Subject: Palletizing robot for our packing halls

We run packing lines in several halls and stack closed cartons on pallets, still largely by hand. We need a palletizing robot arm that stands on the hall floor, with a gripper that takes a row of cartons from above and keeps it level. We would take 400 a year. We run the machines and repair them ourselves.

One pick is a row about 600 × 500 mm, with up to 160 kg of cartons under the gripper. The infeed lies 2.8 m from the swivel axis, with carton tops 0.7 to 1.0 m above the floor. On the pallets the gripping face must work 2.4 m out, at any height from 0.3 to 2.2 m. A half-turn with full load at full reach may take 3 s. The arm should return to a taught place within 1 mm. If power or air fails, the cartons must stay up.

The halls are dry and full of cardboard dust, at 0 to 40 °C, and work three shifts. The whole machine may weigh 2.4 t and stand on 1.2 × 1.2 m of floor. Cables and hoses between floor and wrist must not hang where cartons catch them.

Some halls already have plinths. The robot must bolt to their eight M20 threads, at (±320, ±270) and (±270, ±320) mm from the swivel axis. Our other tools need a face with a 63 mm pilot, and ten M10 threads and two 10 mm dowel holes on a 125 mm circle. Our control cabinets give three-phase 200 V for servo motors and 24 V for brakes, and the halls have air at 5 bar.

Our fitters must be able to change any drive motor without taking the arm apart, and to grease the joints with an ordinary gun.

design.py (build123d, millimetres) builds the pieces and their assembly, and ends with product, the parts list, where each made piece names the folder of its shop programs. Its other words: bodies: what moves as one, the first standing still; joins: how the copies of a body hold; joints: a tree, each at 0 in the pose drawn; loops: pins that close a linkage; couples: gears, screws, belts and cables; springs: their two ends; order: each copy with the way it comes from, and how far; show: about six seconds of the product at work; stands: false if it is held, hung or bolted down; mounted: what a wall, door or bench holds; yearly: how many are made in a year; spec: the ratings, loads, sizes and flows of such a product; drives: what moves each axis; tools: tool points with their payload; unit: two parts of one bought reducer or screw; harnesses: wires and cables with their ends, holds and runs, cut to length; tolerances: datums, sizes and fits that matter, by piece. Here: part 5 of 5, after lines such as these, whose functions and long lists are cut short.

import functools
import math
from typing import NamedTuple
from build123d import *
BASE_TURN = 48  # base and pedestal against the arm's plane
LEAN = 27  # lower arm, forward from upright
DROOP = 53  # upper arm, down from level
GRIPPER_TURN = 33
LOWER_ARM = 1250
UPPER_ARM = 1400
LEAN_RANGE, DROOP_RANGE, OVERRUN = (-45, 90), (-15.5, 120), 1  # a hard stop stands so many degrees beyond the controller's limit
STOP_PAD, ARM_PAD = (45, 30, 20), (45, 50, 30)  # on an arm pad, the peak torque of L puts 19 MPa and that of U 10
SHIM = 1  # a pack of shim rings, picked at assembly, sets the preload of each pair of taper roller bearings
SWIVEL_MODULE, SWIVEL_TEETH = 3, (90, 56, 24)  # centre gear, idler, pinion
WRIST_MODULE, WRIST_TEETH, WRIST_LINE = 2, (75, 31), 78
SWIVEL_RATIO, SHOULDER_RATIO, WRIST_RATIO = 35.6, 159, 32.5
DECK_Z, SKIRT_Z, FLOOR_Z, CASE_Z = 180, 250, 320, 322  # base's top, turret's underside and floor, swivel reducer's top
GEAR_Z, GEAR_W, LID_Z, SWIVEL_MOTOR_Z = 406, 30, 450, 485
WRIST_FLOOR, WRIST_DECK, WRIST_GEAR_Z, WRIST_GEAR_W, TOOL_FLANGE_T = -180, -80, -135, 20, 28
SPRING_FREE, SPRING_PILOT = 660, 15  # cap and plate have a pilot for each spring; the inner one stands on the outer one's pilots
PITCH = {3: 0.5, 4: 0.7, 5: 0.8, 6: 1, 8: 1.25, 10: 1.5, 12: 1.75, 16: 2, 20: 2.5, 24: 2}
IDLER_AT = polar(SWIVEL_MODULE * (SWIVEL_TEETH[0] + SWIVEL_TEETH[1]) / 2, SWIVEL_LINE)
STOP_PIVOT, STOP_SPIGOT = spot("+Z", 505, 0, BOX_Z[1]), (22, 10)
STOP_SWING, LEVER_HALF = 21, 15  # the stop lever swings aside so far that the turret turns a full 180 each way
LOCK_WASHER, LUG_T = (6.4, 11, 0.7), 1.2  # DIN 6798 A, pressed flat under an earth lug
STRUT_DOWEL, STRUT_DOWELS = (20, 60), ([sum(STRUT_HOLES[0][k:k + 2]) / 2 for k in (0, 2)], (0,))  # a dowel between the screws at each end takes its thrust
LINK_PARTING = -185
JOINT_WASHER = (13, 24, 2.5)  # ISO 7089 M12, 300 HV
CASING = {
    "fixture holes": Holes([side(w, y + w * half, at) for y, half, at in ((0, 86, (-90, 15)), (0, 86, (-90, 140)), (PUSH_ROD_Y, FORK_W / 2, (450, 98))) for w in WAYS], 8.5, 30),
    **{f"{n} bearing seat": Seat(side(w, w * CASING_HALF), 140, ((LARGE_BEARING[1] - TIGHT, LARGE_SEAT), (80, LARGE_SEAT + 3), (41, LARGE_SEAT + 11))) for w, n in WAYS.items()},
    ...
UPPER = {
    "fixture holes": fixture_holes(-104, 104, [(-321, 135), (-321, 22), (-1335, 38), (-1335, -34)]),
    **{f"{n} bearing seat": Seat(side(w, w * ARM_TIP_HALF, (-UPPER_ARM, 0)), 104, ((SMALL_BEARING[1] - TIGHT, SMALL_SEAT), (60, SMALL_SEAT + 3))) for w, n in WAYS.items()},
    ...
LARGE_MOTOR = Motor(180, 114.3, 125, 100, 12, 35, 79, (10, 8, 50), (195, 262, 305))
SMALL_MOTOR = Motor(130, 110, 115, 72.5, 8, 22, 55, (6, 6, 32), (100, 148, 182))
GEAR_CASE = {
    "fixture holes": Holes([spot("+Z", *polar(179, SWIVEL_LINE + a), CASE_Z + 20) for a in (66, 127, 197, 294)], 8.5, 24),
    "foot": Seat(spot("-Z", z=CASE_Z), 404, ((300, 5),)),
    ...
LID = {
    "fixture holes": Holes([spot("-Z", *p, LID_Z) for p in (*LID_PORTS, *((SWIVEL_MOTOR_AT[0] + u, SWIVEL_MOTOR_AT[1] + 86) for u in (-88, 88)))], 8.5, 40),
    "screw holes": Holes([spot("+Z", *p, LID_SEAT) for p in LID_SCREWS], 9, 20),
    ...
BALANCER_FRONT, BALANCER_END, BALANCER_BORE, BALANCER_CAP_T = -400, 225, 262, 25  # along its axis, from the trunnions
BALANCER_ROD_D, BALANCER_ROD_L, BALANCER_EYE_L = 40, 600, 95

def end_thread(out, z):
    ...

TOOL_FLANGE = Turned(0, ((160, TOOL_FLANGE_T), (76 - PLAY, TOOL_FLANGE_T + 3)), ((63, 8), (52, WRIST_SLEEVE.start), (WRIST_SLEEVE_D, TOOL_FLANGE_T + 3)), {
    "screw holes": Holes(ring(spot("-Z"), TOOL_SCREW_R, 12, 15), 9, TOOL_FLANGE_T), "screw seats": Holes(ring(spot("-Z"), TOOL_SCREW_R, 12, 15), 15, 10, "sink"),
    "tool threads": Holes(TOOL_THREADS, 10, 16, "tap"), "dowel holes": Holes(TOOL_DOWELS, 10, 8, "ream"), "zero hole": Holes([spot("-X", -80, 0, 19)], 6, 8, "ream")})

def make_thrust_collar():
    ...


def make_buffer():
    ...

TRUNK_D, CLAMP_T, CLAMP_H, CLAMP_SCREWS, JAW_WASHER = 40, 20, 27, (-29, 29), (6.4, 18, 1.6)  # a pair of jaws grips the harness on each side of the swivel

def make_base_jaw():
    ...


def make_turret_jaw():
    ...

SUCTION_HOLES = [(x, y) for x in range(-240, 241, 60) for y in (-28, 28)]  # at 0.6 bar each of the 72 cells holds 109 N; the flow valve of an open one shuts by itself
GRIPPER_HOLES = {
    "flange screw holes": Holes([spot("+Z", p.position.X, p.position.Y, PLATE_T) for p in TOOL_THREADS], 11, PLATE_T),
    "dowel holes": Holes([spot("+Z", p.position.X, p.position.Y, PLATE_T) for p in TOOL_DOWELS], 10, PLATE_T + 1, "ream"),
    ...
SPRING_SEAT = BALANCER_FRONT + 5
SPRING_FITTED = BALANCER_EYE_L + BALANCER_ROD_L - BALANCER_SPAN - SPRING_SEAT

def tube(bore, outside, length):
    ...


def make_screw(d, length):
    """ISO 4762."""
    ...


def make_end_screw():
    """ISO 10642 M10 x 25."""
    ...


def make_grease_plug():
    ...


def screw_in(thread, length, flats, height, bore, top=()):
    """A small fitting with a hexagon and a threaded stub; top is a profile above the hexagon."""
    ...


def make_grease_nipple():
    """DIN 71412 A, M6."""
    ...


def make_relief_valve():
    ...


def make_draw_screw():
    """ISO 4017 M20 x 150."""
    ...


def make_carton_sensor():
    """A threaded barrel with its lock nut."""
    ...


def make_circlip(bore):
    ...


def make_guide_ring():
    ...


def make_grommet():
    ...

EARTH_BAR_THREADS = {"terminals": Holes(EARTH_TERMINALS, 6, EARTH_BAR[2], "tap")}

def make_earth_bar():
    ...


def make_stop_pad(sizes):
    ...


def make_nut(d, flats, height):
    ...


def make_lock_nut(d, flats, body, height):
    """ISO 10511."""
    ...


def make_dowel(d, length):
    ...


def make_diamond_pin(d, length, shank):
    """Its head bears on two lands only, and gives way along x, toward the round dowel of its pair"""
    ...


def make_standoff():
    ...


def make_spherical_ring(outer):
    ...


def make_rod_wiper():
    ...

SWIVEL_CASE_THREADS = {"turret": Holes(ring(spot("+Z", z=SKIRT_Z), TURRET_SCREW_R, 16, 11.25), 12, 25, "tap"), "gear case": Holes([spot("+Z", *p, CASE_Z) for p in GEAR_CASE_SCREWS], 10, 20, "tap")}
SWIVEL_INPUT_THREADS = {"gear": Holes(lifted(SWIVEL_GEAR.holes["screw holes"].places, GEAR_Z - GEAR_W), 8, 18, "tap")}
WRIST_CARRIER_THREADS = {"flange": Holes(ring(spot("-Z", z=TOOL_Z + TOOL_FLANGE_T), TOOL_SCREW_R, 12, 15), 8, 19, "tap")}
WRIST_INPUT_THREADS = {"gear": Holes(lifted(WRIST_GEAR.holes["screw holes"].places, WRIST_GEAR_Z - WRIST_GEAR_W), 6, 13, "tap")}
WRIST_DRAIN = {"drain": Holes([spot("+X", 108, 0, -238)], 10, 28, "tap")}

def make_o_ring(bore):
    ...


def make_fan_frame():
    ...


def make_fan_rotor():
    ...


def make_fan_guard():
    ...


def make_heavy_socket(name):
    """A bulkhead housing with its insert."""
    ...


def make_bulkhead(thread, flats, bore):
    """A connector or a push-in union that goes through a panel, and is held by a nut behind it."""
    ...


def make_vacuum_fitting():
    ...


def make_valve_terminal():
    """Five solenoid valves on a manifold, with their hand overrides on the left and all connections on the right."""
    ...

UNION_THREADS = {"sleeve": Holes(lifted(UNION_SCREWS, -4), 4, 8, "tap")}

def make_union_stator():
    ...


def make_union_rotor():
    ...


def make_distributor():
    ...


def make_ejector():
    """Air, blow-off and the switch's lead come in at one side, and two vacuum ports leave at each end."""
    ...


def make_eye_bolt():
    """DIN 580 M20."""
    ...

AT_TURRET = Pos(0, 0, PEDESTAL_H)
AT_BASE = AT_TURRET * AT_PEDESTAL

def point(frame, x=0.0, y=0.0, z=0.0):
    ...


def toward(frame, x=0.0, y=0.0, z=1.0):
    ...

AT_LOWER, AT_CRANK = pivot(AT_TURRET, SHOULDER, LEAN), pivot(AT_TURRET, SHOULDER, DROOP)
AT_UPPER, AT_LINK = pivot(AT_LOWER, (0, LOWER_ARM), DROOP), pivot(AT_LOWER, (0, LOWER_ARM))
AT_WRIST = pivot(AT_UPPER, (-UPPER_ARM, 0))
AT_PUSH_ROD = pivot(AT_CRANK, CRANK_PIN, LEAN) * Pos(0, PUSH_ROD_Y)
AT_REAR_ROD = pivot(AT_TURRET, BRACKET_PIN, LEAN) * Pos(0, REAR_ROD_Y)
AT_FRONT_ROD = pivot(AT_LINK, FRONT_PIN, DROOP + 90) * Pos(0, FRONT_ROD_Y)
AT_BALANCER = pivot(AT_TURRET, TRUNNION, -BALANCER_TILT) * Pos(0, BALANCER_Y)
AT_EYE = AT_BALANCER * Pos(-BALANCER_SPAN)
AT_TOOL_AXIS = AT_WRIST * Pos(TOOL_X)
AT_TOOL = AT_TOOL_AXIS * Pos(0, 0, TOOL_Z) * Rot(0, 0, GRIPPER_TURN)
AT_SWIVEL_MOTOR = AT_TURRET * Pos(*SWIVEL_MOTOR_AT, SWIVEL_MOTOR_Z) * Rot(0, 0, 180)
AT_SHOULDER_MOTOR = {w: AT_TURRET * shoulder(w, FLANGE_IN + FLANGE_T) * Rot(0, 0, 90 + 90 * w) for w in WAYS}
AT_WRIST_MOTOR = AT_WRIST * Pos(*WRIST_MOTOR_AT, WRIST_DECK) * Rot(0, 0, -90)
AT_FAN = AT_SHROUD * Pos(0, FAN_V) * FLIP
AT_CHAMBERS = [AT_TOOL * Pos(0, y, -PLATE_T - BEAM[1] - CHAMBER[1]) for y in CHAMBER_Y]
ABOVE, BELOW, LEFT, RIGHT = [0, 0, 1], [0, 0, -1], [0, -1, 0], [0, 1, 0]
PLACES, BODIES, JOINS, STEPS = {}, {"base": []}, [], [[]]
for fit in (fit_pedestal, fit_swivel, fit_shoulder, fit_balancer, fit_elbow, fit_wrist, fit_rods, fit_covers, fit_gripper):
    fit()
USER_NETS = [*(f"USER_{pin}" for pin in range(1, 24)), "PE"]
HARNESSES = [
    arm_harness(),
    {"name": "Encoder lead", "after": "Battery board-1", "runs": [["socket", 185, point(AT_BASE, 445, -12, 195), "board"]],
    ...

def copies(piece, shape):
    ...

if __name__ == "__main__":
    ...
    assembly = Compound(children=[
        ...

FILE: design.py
        *copies("O-ring 125", make_o_ring(125)),  # O-ring 125
        *copies("O-ring 175", make_o_ring(175)),  # O-ring 175
        *copies("O-ring 255", make_o_ring(255)),  # O-ring 255
        *copies("O-ring 265", make_o_ring(265)),  # O-ring 265
        *copies("O-ring 315", make_o_ring(315)),  # O-ring 315
        *copies("Shim 40", tube(40, 50, SHIM)),  # Shim 40
        *copies("Shim 50", tube(50, 62, SHIM)),  # Shim 50
        *copies("Shim 55", tube(55, 68, SHIM)),  # Shim 55
        *copies("Buffer", make_buffer()),  # Buffer
        *copies("Fan frame", make_fan_frame()),  # Fan frame
        *copies("Fan rotor", make_fan_rotor()),  # Fan rotor
        *copies("Fan guard", make_fan_guard()),  # Fan guard
        *copies("Power socket", make_heavy_socket("Power")),  # Power socket
        *copies("Encoder socket", make_heavy_socket("Encoder")),  # Encoder socket
        *copies("User socket", make_bulkhead(25, 30, 0)),  # User socket
        *copies("Socket nut", make_nut(25, 30, 4)),  # Socket nut
        *copies("Air union", make_bulkhead(16, 19, 5)),  # Air union
        *copies("Union nut", make_nut(16, 19, 4)),  # Union nut
        *copies("Vacuum fitting", make_vacuum_fitting()),  # Vacuum fitting
        *copies("Ejector", make_ejector()),  # Ejector
        *copies("Grease plug", make_grease_plug()),  # Grease plug
        *copies("Grease nipple", make_grease_nipple()),  # Grease nipple
        *copies("Flow valve", screw_in(5, 4, 8, 5, 1.5)),  # Flow valve
        *copies("Vent filter", screw_in(8, 6, 12, 4, 0)),  # Vent filter
        *copies("Rod wiper", make_rod_wiper()),  # Rod wiper
        *copies("Stop pad", make_stop_pad(STOP_PAD)),  # Stop pad
        *copies("Washer M12", tube(*JOINT_WASHER)),  # Washer M12
        *copies("Joint dowel", make_dowel(10, 18)),  # Joint dowel
        *copies("Dog dowel", make_dowel(16, 50)),  # Dog dowel
        *copies("Strut dowel", make_dowel(*STRUT_DOWEL)),  # Strut dowel
        *copies("Eye bolt", make_eye_bolt()),  # Eye bolt
        *copies("Standoff", make_standoff()),  # Standoff
        *copies("End screw", make_end_screw()),  # End screw
        *copies("Nut M4", make_lock_nut(4, 7, 3.2, 5)),  # Nut M4
        *copies("Nut M6", make_lock_nut(6, 10, 5.2, 7)),  # Nut M6
        *copies("Washer M20", tube(21, 37, 3)),  # Washer M20
        *copies("Jaw washer", tube(*JAW_WASHER)),  # Jaw washer
        *copies("Lid dowel", make_dowel(8, 20)),  # Lid dowel
        *copies("Tool dowel", make_dowel(10, 18)),  # Tool dowel
        *copies("Joint diamond pin", make_diamond_pin(10, 18, 10)),  # Joint diamond pin
        *copies("Lid diamond pin", make_diamond_pin(8, 20, 10)),  # Lid diamond pin
        *copies("Tool diamond pin", make_diamond_pin(10, 18, 8)),  # Tool diamond pin
        *copies("Valve terminal", make_valve_terminal()),  # Valve terminal
        *copies("Earth lock washer", tube(*LOCK_WASHER)),  # Earth lock washer
        *copies("Thrust collar", make_thrust_collar()),  # Thrust collar
        *copies("Base jaw", make_base_jaw()),  # Base jaw
        *copies("Turret jaw", make_turret_jaw()),  # Turret jaw
        *copies("Spherical bearing outer ring", make_spherical_ring(True)),  # Spherical bearing outer ring
        *copies("Spherical bearing inner ring", make_spherical_ring(False)),  # Spherical bearing inner ring
        *copies("Circlip 68", make_circlip(68)),  # Circlip 68
        *copies("Circlip 80", make_circlip(80)),  # Circlip 80
        *copies("Guide ring", make_guide_ring()),  # Guide ring
        *copies("Draw screw", make_draw_screw()),  # Draw screw
        *copies("Relief valve", make_relief_valve()),  # Relief valve
        *copies("Arm pad", make_stop_pad(ARM_PAD)),  # Arm pad
        *copies("Dog pin", make_dowel(8, 20)),  # Dog pin
        *copies("Auxiliary socket", make_heavy_socket("Auxiliary")),  # Auxiliary socket
        *copies("Earth bar", make_earth_bar()),  # Earth bar
        *copies("Earth screw", make_screw(6, 8)),  # Earth screw
        *copies("Panel screw", make_screw(6, 16)),  # Panel screw
        *copies("Union stator", make_union_stator()),  # Union stator
        *copies("Union rotor", make_union_rotor()),  # Union rotor
        *copies("Union pin", make_dowel(8, 50)),  # Union pin
        *copies("Grommet", make_grommet()),  # Grommet
        *copies("Sensor distributor", make_distributor()),  # Sensor distributor
        *copies("Carton sensor", make_carton_sensor()),  # Carton sensor
        *copies("Screw M3x6", make_screw(3, 6)),  # Screw M3x6
        *copies("Screw M4x8", make_screw(4, 8)),  # Screw M4x8
        *copies("Screw M4x10", make_screw(4, 10)),  # Screw M4x10
        *copies("Screw M4x35", make_screw(4, 35)),  # Screw M4x35
        *copies("Screw M4x50", make_screw(4, 50)),  # Screw M4x50
        *copies("Screw M6x8", make_screw(6, 8)),  # Screw M6x8
        *copies("Screw M6x12", make_screw(6, 12)),  # Screw M6x12
        *copies("Screw M6x16", make_screw(6, 16)),  # Screw M6x16
        *copies("Screw M6x20", make_screw(6, 20)),  # Screw M6x20
        *copies("Screw M6x30", make_screw(6, 30)),  # Screw M6x30
        *copies("Screw M6x80", make_screw(6, 80)),  # Screw M6x80
        *copies("Screw M8x16", make_screw(8, 16)),  # Screw M8x16
        *copies("Screw M8x20", make_screw(8, 20)),  # Screw M8x20
        *copies("Screw M8x25", make_screw(8, 25)),  # Screw M8x25
        *copies("Screw M8x35", make_screw(8, 35)),  # Screw M8x35
        *copies("Screw M8x45", make_screw(8, 45)),  # Screw M8x45
        *copies("Screw M8x100", make_screw(8, 100)),  # Screw M8x100
        *copies("Screw M10x20", make_screw(10, 20)),  # Screw M10x20
        *copies("Screw M10x25", make_screw(10, 25)),  # Screw M10x25
        *copies("Screw M10x30", make_screw(10, 30)),  # Screw M10x30
        *copies("Screw M10x35", make_screw(10, 35)),  # Screw M10x35
        *copies("Screw M12x30", make_screw(12, 30)),  # Screw M12x30
        *copies("Screw M12x45", make_screw(12, 45)),  # Screw M12x45
        *copies("Screw M12x55", make_screw(12, 55)),  # Screw M12x55
        *copies("Screw M12x60", make_screw(12, 60)),  # Screw M12x60
        *copies("Screw M12x65", make_screw(12, 65)),  # Screw M12x65
        *copies("Screw M12x90", make_screw(12, 90)),  # Screw M12x90
        *copies("Screw M16x55", make_screw(16, 55)),  # Screw M16x55
        *copies("Screw M16x60", make_screw(16, 60)),  # Screw M16x60
        *copies("Screw M16x70", make_screw(16, 70)),  # Screw M16x70
        *copies("Screw M16x110", make_screw(16, 110)),  # Screw M16x110
        *copies("Screw M16x140", make_screw(16, 140)),  # Screw M16x140
        *copies("Screw M20x70", make_screw(20, 70)),  # Screw M20x70
    ])


# ======================================================================== Product
BLUE, PEDESTAL_BLUE = "#2a74d2 paint", "#2f66a8 paint"
LARGE_SERVO = "AC servo motor 5.5 kW 200 V, 35 N m, 88 N m peak, 4000 rpm at most, with 24 V brake and absolute encoder"
SMALL_SERVO = "AC servo motor 1.3 kW 200 V, 8.3 N m, 23 N m peak, 4500 rpm at most, with 24 V brake and absolute encoder"
SWIVEL_REDUCER = "hollow cycloidal reducer of the RV-400C class, 35.6 to 1, with main bearings and seals"
SHOULDER_REDUCER = "two-stage cycloidal reducer of the RV-500N class, 159 to 1, with main bearings, seal and input gear"
WRIST_REDUCER = "hollow cycloidal reducer of the RV-50C class, 32.5 to 1, with main bearings and seals"
FAN = "motor cooling fan 160 x 160 x 38, 200 V, 32 W, 320 m3/h"
ROTARY_UNION = "rotary union with slip ring, four air ways for 6 mm tube, 10 bar, eight rings 24 V 2 A with M12 sockets, 250 rpm"


def unit(name, grams, finish="steel", tapped={}, male=None, female=None, material="steel"):
    """A bought part; male and female are (diameter, pitch, length) of a thread on its own axis."""
    threads = [{"male": False, "d": h.d, "pitch": PITCH[h.d], "from": point(p), "to": point(p, z=-h.depth)} for h in tapped.values() for p in h.places]
    threads += [{"male": way < 0, "d": t[0], "pitch": t[1], "from": [0, 0, 0], "to": [0, 0, way * t[2]]} for t, way in ((male, -1), (female, 1)) if t]
    return {"bought": name, "material": material, "finish": finish, "grams": grams, **({"threads": threads} if threads else {})}


SCREW_FINISH = {size: "zinc steel" for size in ("M3x6", "M4x8", "M4x10", "M4x35", "M4x50", "M6x80", "M10x30", "M20x70")}  # sizes not named here are painted with the arm
SCREW_FINISH |= {size: "blackened steel" for size in ("M6x30", "M8x16", "M8x35", "M8x45", "M8x100", "M10x20", "M10x25", "M10x35", "M12x30", "M12x55", "M12x90", "M16x140")}
MADE = [
    ("ductile iron", BLUE, ["Base", "Turret", "Lower arm", "Crank", "Weight shelf", "Push rod", "Elbow casing", "Balancer case", "Balancer cap", "Balancer eye"]),
    ("cast iron", BLUE, ["Counterweight", "Motor flange", "Gear case", "Gear lid", "Balancer cover"]),
    ("aluminium A356", BLUE, ["Upper arm", "Wrist housing", "Elbow link", "Rear rod", "Front rod"]),  # the foundry tempers them to T6
    ("alloy steel 42CrMo4", BLUE, ["Rod pin", "Stub pin", "Trunnion pin", "Fork pin", "Elbow pin", "Link shaft"]),
    ("steel C45", BLUE, ["Fork sleeve", "Stop pivot"]),
    ("aluminium 6061-T6", BLUE, ["Eye cover", "Link cover"]),
    ("mild steel S235", "zinc steel", ["Connector plate", "Battery cover"]),
    ("mild steel S235", BLUE, ["Arm cover", "Casing cover"]),
    ("structural steel S355", "zinc steel", ["Stop lever"]),
    ("structural steel S355", BLUE, ["Swivel dog", "Arm dog", "Turret strut"]),
    ("mild steel S235", PEDESTAL_BLUE, ["Pedestal foot", "Pedestal top", "Pedestal post", "Pedestal rib", "Pedestal leg"]),
    ("steel C45", "blackened steel", ["End washer", "Link washer", "Idler shaft", "Idler spacer"]),
    ("alloy steel 42CrMo4", "blackened steel", ["Balancer pin", "Balancer sleeve", "Spring plate"]),
    ("structural steel S355", "blackened steel", ["Swivel sleeve", "Wrist sleeve"]),
    ("spring steel", "blackened steel", ["Outer spring", "Inner spring"]),
    ("case-hardening steel 16MnCr5", "ground steel", ["Swivel gear", "Idler gear", "Swivel pinion", "Wrist gear", "Wrist pinion"]),
    ("alloy steel 42CrMo4", "chrome", ["Balancer rod"]),
    ("steel C45", "zinc steel", ["Tool flange"]),
    ("mild steel S235", "zinc steel", ["Cable bracket"]),
    ("steel DC01", "black paint", ["Motor shroud"]),
    ("steel DC01", "light grey paint", ["Junction box"]),
    ("foam", "black foam", ["Gasket"]),
    ("foam", "light grey foam", ["Foam pad"]),
    ("FR4", "green plastic", ["Battery board"]),
    ("aluminium 6061-T6", "aluminium", ["Gripper plate", "Chamber cap", "Nut bar"]),
    ("aluminium 6063-T6", "aluminium", ["Gripper beam", "Vacuum chamber"]),
    ("phosphor bronze", "bronze", ["Thrust collar"]),
    ("acetal (POM)", "black plastic", ["Base jaw", "Turret jaw"]),
]
PIECES = {
    **{name: {"folder": name.lower().replace(" ", "_"), "material": material, "finish": finish} for material, finish, names in MADE for name in names},
    **{name: {"bought": f"ISO4762 {name.split()[1]}", "finish": SCREW_FINISH.get(name.split()[1], BLUE)} for name in PLACES if name.startswith("Screw")},
    "Large stator": unit(LARGE_SERVO, 16500, "black paint"),
    "Large rotor": unit(LARGE_SERVO, 7500, "steel", end_thread("-Z", 0.2 - LARGE_MOTOR.shaft_l)),
    "Large brake": unit(LARGE_SERVO, 4300, "black paint"),
    "Large encoder": unit(LARGE_SERVO, 700, "black paint"),
    "Large key": unit("feather key with round ends, 10 x 8 x 50", 30),
    "Small stator": unit(SMALL_SERVO, 5200, "black paint"),
    "Small rotor": unit(SMALL_SERVO, 2000, "steel", end_thread("-Z", 0.2 - SMALL_MOTOR.shaft_l)),
    "Small brake": unit(SMALL_SERVO, 1900, "black paint"),
    "Small encoder": unit(SMALL_SERVO, 400, "black paint"),
    "Small key": unit("feather key with round ends, 6 x 6 x 32", 9),

    "Swivel case": unit(SWIVEL_REDUCER, 52000, BLUE, SWIVEL_CASE_THREADS),
    "Swivel carrier": unit(SWIVEL_REDUCER, 42000, "steel"),
    "Swivel input": unit(SWIVEL_REDUCER, 8000, "steel", SWIVEL_INPUT_THREADS),
    "Shoulder case": unit(SHOULDER_REDUCER, 17000, BLUE),
    "Shoulder carrier": unit(SHOULDER_REDUCER, 38000, "steel"),
    "Shoulder input": unit(SHOULDER_REDUCER, 2400, "steel"),
    "Wrist case": unit(WRIST_REDUCER, 7500, BLUE, WRIST_DRAIN),
    "Wrist carrier": unit(WRIST_REDUCER, 5800, "steel", WRIST_CARRIER_THREADS),
    "Wrist input": unit(WRIST_REDUCER, 1300, "steel", WRIST_INPUT_THREADS),
    "Small taper outer ring": unit("taper roller bearing 32008, 40 x 68 x 19", 89),
    "Small taper inner ring": unit("taper roller bearing 32008, 40 x 68 x 19", 181),
    "Large taper outer ring": unit("taper roller bearing 30210, 50 x 90 x 21.75", 180),
    "Large taper inner ring": unit("taper roller bearing 30210, 50 x 90 x 21.75", 360),
    "Roller bearing outer ring": unit("sealed double-row cylindrical roller bearing NNF 5008, 40 x 68 x 38", 230),
    "Roller bearing inner ring": unit("sealed double-row cylindrical roller bearing NNF 5008, 40 x 68 x 38", 320),
    "Crank bearing outer ring": unit("sealed ball bearing 6020 C3, 100 x 150 x 24", 600),
    "Crank bearing inner ring": unit("sealed ball bearing 6020 C3, 100 x 150 x 24", 650),
    "Idler bearing outer ring": unit("deep-groove ball bearing 25 x 52 x 15 with C3 clearance", 66),
    "Idler bearing inner ring": unit("deep-groove ball bearing 25 x 52 x 15 with C3 clearance", 62),
    "Seal 45": unit("rotary shaft seal 45 x 62 x 8, type A, nbr", 22, "black rubber", material="rubber NBR"),
    "Seal 50": unit("rotary shaft seal 50 x 68 x 8, type A, nbr", 28, "black rubber", material="rubber NBR"),
    "Seal 60": unit("rotary shaft seal 60 x 80 x 8, type A, nbr", 38, "black rubber", material="rubber NBR"),
    "Seal 70": unit("rotary shaft seal 70 x 90 x 10, type A, nbr", 55, "black rubber", material="rubber NBR"),
    "Seal 90": unit("rotary shaft seal 90 x 110 x 12, type A, nbr", 80, "black rubber", material="rubber NBR"),
    "O-ring 65": {"bought": "ORING 65x3"},
    "O-ring 115": {"bought": "ORING 115x3"},
    "O-ring 125": {"bought": "ORING 125x3"},
    "O-ring 175": {"bought": "ORING 175x3"},
    "O-ring 255": {"bought": "ORING 255x3"},
    "O-ring 265": {"bought": "ORING 265x3"},
    "O-ring 315": {"bought": "ORING 315x3"},
    "Shim 40": unit("shim ring 40 x 50 x 1, steel, DIN 988", 5.5),
    "Shim 50": unit("shim ring 50 x 62 x 1, steel, DIN 988", 8.3),
    "Shim 55": unit("shim ring 55 x 68 x 1, steel, DIN 988", 9.8),
    "Buffer": unit("polyurethane stop buffer 56 x 22 with steel insert", 80, "black rubber", material="TPU"),
    "Fan frame": unit(FAN, 620, "black paint", material="die-cast aluminium"),
    "Fan rotor": unit(FAN, 280, "dark grey plastic", material="PA6-GF30"),
    "Fan guard": unit("wire finger guard for a 160 fan", 60, "chrome"),
    "Power socket": unit("heavy-duty bulkhead socket 24 B, five two-pole crimp modules 400 V 70 A and a blank, leading earth contact on its frame", 380, "light grey paint", material="die-cast aluminium"),
    "Auxiliary socket": unit("heavy-duty bulkhead socket 16 B, sixteen crimp contacts 400 V 16 A, leading earth contact on its frame", 240, "light grey paint", material="die-cast aluminium"),
    "Encoder socket": unit("heavy-duty bulkhead socket 10 B, ten crimp contacts and a screen contact on its frame, 400 V 16 A", 190, "light grey paint", material="die-cast aluminium"),
    "User socket": unit("circular panel socket, 24 contacts, M25", 60, "nickel", male=(25, 1.5, 18)),
    "Socket nut": unit("panel nut M25 x 1.5", 9, "nickel", female=(25, 1.5, 4)),
    "Air union": unit("push-in bulkhead union M16, 8 mm tube, 10 bar", 30, "nickel", male=(16, 1, 18)),
    "Union nut": unit("panel nut M16 x 1", 4, "nickel", female=(16, 1, 4)),
    "Vacuum fitting": unit("push-in pneumatic fitting M12, 12 mm tube, straight", 28, "nickel", male=(12, 1.75, 9)),
    "Ejector": unit("multi-stage vacuum ejector with silencer, non-return valve, blow-off port and vacuum switch 24 V, 5 bar, 350 l/min", 540, "black plastic", material="PA6-GF30"),
    "Grease plug": unit("screw plug M10 with sealing collar", 7, "zinc steel", male=(10, 1.5, 8)),
    "Grease nipple": unit("cone grease nipple M6, straight", 3, "zinc steel", male=(6, 1, 5)),
    "Flow valve": unit("self-closing vacuum flow valve M5 with screen, shuts at 8 l/min, bleeds 0.5 l/min", 2, "brass", male=(5, 0.8, 4), material="brass"),
    "Vent filter": unit("breather plug M8 with sintered filter", 5, "brass", male=(8, 1.25, 6), material="brass"),
    "Guide bush": unit("self-lubricating flanged bronze bush with graphite plugs, 40 x 50 x 40", 280, "bronze", material="bronze"),
    "Rod wiper": unit("metal-cased rod wiper 40 x 50 x 5, nbr", 12, "black rubber", material="rubber NBR"),
    "Stop pad": unit("polyurethane stop buffer 45 x 30 x 20 with steel insert", 50, "black rubber", material="TPU"),
    "Washer M12": {"bought": "ISO7089 M12", "finish": BLUE},
    "Joint dowel": {"bought": "ISO2338 10x18"},
    "Dog dowel": {"bought": "ISO2338 16x50"},
    "Strut dowel": {"bought": "ISO2338 {}x{}".format(*STRUT_DOWEL)},
    "Eye bolt": unit("eye bolt DIN580 M20, 1200 kg, steel C15E, zinc-plated", 419, "zinc steel", male=(20, 2.5, 30)),
    "Standoff": unit("hexagon standoff M3 x 10, male and female", 2, "nickel", male=(3, 0.5, 4), female=(3, 0.5, 10)),
    "End screw": {"bought": "ISO10642 M10x25"},
    "Nut M4": {"bought": "ISO10511 M4"},
    "Nut M6": {"bought": "ISO7040 M6"},
    "Washer M20": {"bought": "ISO7089 M20"},
    "Jaw washer": unit("large washer 6.4 x 18 x 1.6, ISO 7093", 2.8, "zinc steel"),
    "Lid dowel": {"bought": "ISO2338 8x20"},
    "Tool dowel": {"bought": "ISO2338 10x18"},
    "Joint diamond pin": unit("diamond locating pin 10 x 18, hardened, shank p6 and 10 long, relieved head g6", 9),
    "Lid diamond pin": unit("diamond locating pin 8 x 20, hardened, shank p6, relieved head g6", 6),
    "Tool diamond pin": unit("diamond locating pin 10 x 18, hardened, shank p6, relieved head g6", 9),
    "Valve terminal": unit("valve terminal, five solenoid valves 24 V 1 W (two normally open for suction, two normally closed for blow-off, one spare), 8 mm supply, 6 mm outlets, six inputs on an M12 socket, M12 control socket", 900, "white plastic", material="die-cast aluminium"),
    "Earth lock washer": unit("serrated lock washer for M6, teeth outside", 0.4, "zinc steel"),
    "Earth bar": unit("earth bar 230 x 20 x 8, tinned copper, eight M6 terminals", 310, "nickel", EARTH_BAR_THREADS, material="copper"),
    "Earth screw": {"bought": "ISO4762 M6x8", "finish": "zinc steel"},
    "Panel screw": {"bought": "ISO4762 M6x16", "finish": "zinc steel"},
    "Spherical bearing outer ring": unit("sealed spherical roller bearing BS2-2208, 40 x 80 x 28", 240),
    "Spherical bearing inner ring": unit("sealed spherical roller bearing BS2-2208, 40 x 80 x 28", 330),
    "Circlip 68": unit("circlip for a 68 bore, DIN 472", 22, "blackened steel", material="spring steel") | {"flexible": True},
    "Circlip 80": unit("circlip for an 80 bore, DIN 472", 26, "blackened steel", material="spring steel") | {"flexible": True},
    "Guide ring": unit("split clip-on piston guide ring 260 x 255 x 15, glass-filled acetal", 45, "black plastic", material="acetal (POM)") | {"flexible": True},
    "Draw screw": {"bought": "ISO4017 M20x150", "finish": "blackened steel"},
    "Relief valve": unit("grease relief valve M6, opens at 0.2 bar", 3, "zinc steel", male=(6, 1, 5)),
    "Arm pad": unit("polyurethane stop buffer 45 x 50 x 30 with steel insert", 110, "black rubber", material="TPU"),
    "Dog pin": {"bought": "ISO2338 8x20", "finish": BLUE},
    "Union stator": unit(ROTARY_UNION, 550, "aluminium", material="aluminium"),
    "Union rotor": unit(ROTARY_UNION, 650, "steel", UNION_THREADS),
    "Union pin": {"bought": "ISO2338 8x50"},
    "Grommet": unit("rubber grommet for a 56 hole in a 12 plate, bore 46", 18, "black rubber", material="rubber NBR"),
    "Sensor distributor": unit("passive sensor distributor 24 V, six M8 sockets, M12 trunk plug", 130, "black plastic", material="PA6-GF30"),
    "Carton sensor": unit("photoelectric sensor M12 with lock nut, narrow beam, background suppression set to 90 mm, 24 V 0.5 W, lead with M8 plug", 30, "nickel", male=(12, 1, 40)),
}
PIECES["Balancer eye"]["threads"] = [{"male": False, "d": 24, "pitch": PITCH[24], "from": [BALANCER_EYE_L, 0, 0], "to": [BALANCER_EYE_L - 38, 0, 0]}]
PIECES["Balancer rod"]["threads"] = [{"male": True, "d": 24, "pitch": PITCH[24], "from": [0, 0, -35], "to": [0, 0, -6]}]


def hinge(name, on, moves, frame, axis=LEFT, **more):
    return {"name": name, "type": "hinge", "on": on, "moves": moves, "at": point(frame), "axis": axis, **more}


def pose(swivel, lean, droop, turn, seconds):
    return {"move": {"S": swivel, "L": lean - LEAN, "U": droop - DROOP, "T": turn}, "seconds": seconds}


PIN_POSITION, PLATE_PIN_POSITION = 0.04, 0.06  # of pin holes; a diamond pin takes up what they leave


def located(features, position=PIN_POSITION):
    """The joint face and its two pin holes are the datums."""
    places = features["dowel holes"].places
    axes = [point(place, z=-4) for place in places]
    return {"datums": [point(places[0], 8), *axes], "features": [{"at": at, "size": "H7", "position": position} for at in axes]}


TOLERANCES = {"Gear case": located(GEAR_CASE), "Gear lid": located(LID), "Elbow casing": located(CASING), "Upper arm": located(UPPER),
              "Tool flange": located(TOOL_FLANGE.holes), "Gripper plate": located(GRIPPER_HOLES, PLATE_PIN_POSITION), "together": [["Turret", "Swivel dog"], ["Turret", "Turret strut"]]}

product = {
    "name": "Four-axis palletizing robot, 160 kg, on its pedestal with a vacuum gripper",
    "yearly": 400,
    "pieces": PIECES,
    "bodies": BODIES,
    "joins": JOINS,
    "joints": [
        hinge("S", "base", "turret", AT_TURRET * Pos(0, 0, SKIRT_Z), ABOVE, range=[BASE_TURN - 180, BASE_TURN + 180]),
        # the controller also keeps the arms 25 to 160 degrees apart, so each runs through its range with the other set to suit
        hinge("L", "turret", "lower arm", AT_LOWER, range=[limit - LEAN for limit in LEAN_RANGE], after={"U": 20 - DROOP}),
        hinge("U", "turret", "crank", AT_CRANK, range=[limit - DROOP for limit in DROOP_RANGE], after={"L": 55 - LEAN}),
        hinge("elbow", "lower arm", "upper arm", AT_UPPER),
        hinge("wrist pivot", "upper arm", "wrist", AT_WRIST),
        hinge("T", "wrist", "tool", AT_TOOL, ABOVE, range=[-360 - GRIPPER_TURN, 360 - GRIPPER_TURN]),
        hinge("crank pin", "crank", "push rod", AT_PUSH_ROD),
        hinge("link pivot", "lower arm", "elbow link", AT_LINK * Pos(0, LINK_PARTING)),
        hinge("rear rod pin", "turret", "rear rod", AT_REAR_ROD),
        hinge("front rod pin", "elbow link", "front rod", AT_FRONT_ROD),
        hinge("trunnions", "turret", "balancer", AT_BALANCER),
        {"name": "balancer stroke", "type": "slide", "on": "balancer", "moves": "balancer rod", "at": point(AT_BALANCER, BALANCER_FRONT), "axis": toward(AT_BALANCER, -1, 0, 0)},
        hinge("swivel gear", "turret", "swivel gear", AT_TURRET * Pos(0, 0, GEAR_Z), ABOVE),
        hinge("idler", "turret", "idler", AT_TURRET * Pos(*IDLER_AT, GEAR_Z), ABOVE),
        hinge("swivel rotor", "turret", "swivel rotor", AT_SWIVEL_MOTOR, ABOVE),
        hinge("lower arm rotor", "turret", "lower arm rotor", AT_SHOULDER_MOTOR[-1]),
        hinge("crank rotor", "turret", "crank rotor", AT_SHOULDER_MOTOR[1]),
        hinge("wrist gear", "wrist", "wrist gear", AT_TOOL_AXIS * Pos(0, 0, WRIST_GEAR_Z), ABOVE),
        hinge("wrist rotor", "wrist", "wrist rotor", AT_WRIST_MOTOR, ABOVE),
        hinge("stop lever", "base", "stop lever", AT_BASE * STOP_PIVOT, ABOVE, range=[-STOP_SWING, STOP_SWING], holds_by="load"),  # it lies level and free until the turret's dog pushes it over
        hinge("fan", "turret", "fan", AT_FAN, RIGHT),
    ],
    "loops": [
        {"between": ["push rod", "upper arm"], "at": point(AT_PUSH_ROD, z=LOWER_ARM), "axis": LEFT},
        {"between": ["rear rod", "elbow link"], "at": point(AT_REAR_ROD, z=LOWER_ARM), "axis": LEFT},
        {"between": ["front rod", "wrist"], "at": point(AT_FRONT_ROD, z=UPPER_ARM), "axis": LEFT},
        {"between": ["balancer rod", "lower arm"], "at": point(AT_EYE), "axis": LEFT},
    ],
    "couples": [
        {"follows": "swivel gear", "drive": "S", "ratio": SWIVEL_RATIO, "between": ["Swivel input-1", "Swivel carrier-1"], "unit": True},
        {"follows": "idler", "drive": "swivel gear", "ratio": -SWIVEL_TEETH[0] / SWIVEL_TEETH[1], "between": ["Idler gear-1", "Swivel gear-1"]},
        {"follows": "swivel rotor", "drive": "idler", "ratio": -SWIVEL_TEETH[1] / SWIVEL_TEETH[2], "between": ["Swivel pinion-1", "Idler gear-1"]},
        {"follows": "lower arm rotor", "drive": "L", "ratio": SHOULDER_RATIO, "between": ["Shoulder input-1", "Shoulder carrier-1"], "unit": True},
        {"follows": "crank rotor", "drive": "U", "ratio": SHOULDER_RATIO, "between": ["Shoulder input-2", "Shoulder carrier-2"], "unit": True},
        {"follows": "wrist gear", "drive": "T", "ratio": -WRIST_RATIO, "between": ["Wrist input-1", "Wrist carrier-1"], "unit": True},
        {"follows": "wrist rotor", "drive": "wrist gear", "ratio": -WRIST_TEETH[0] / WRIST_TEETH[1], "between": ["Wrist pinion-1", "Wrist gear-1"]},
    ],
    "springs": [{"copy": f"{name} spring-1", "from": ["balancer", point(AT_BALANCER, SPRING_SEAT + rise)], "to": ["balancer rod", point(AT_BALANCER, SPRING_SEAT + SPRING_FITTED - rise)]}
                for name, rise in (("Outer", 0), ("Inner", SPRING_PILOT))],
    # With the gripper and 160 kg on it, weight asks at most 2500 N m of U and 6030 of L, of which the balancer leaves 2000 at most.
    "drives": [
        {"joint": "S", "by": ["Large stator-1", "Large rotor-1"], "rated": 3500, "peak": 8800, "speed": 140, "brake": True},
        {"joint": "L", "by": ["Large stator-2", "Large rotor-2"], "rated": 4450, "peak": 11000, "speed": 136, "brake": True},
        {"joint": "U", "by": ["Large stator-3", "Large rotor-3"], "rated": 4450, "peak": 11000, "speed": 136, "brake": True},
        {"joint": "T", "by": ["Small stator-1", "Small rotor-1"], "rated": 480, "peak": 1225, "speed": 305, "brake": True},
    ],
    "tools": [{"on": "Tool flange-1", "at": point(AT_TOOL), "payload_kg": 160}],
    "harnesses": HARNESSES,
    "tolerances": TOLERANCES,
    "order": STEPS[0],
    "show": [pose(0, 5, 15, 0, 0.9), pose(-95, 30, 30, -90, 1.2), pose(-95, 52, 48, -90, 0.7), pose(-60, -18, 12, 0, 0.9), pose(90, 20, -12, 180, 1.5), pose(90, 48, 32, 180, 0.8), pose(0, 10, 25, 0, 1.1), pose(0, LEAN, DROOP, 0, 0.7)],
    "stands": False,
    "mounted": ["Pedestal foot-1"],
    "spec": {"grams": 2130000, "volts": 200, "loads": [{"on": "Tool flange-1", "newtons": 1600, "way": BELOW, "at": point(AT_TOOL)}],
             "flows": [{"of": "air", "bar": -0.6, "in": point(AT_CHAMBERS[0], *SUCTION_HOLES[0], -6), "out": point(PLACES["Vacuum fitting"][0], z=18), "bore": 1}]},
}
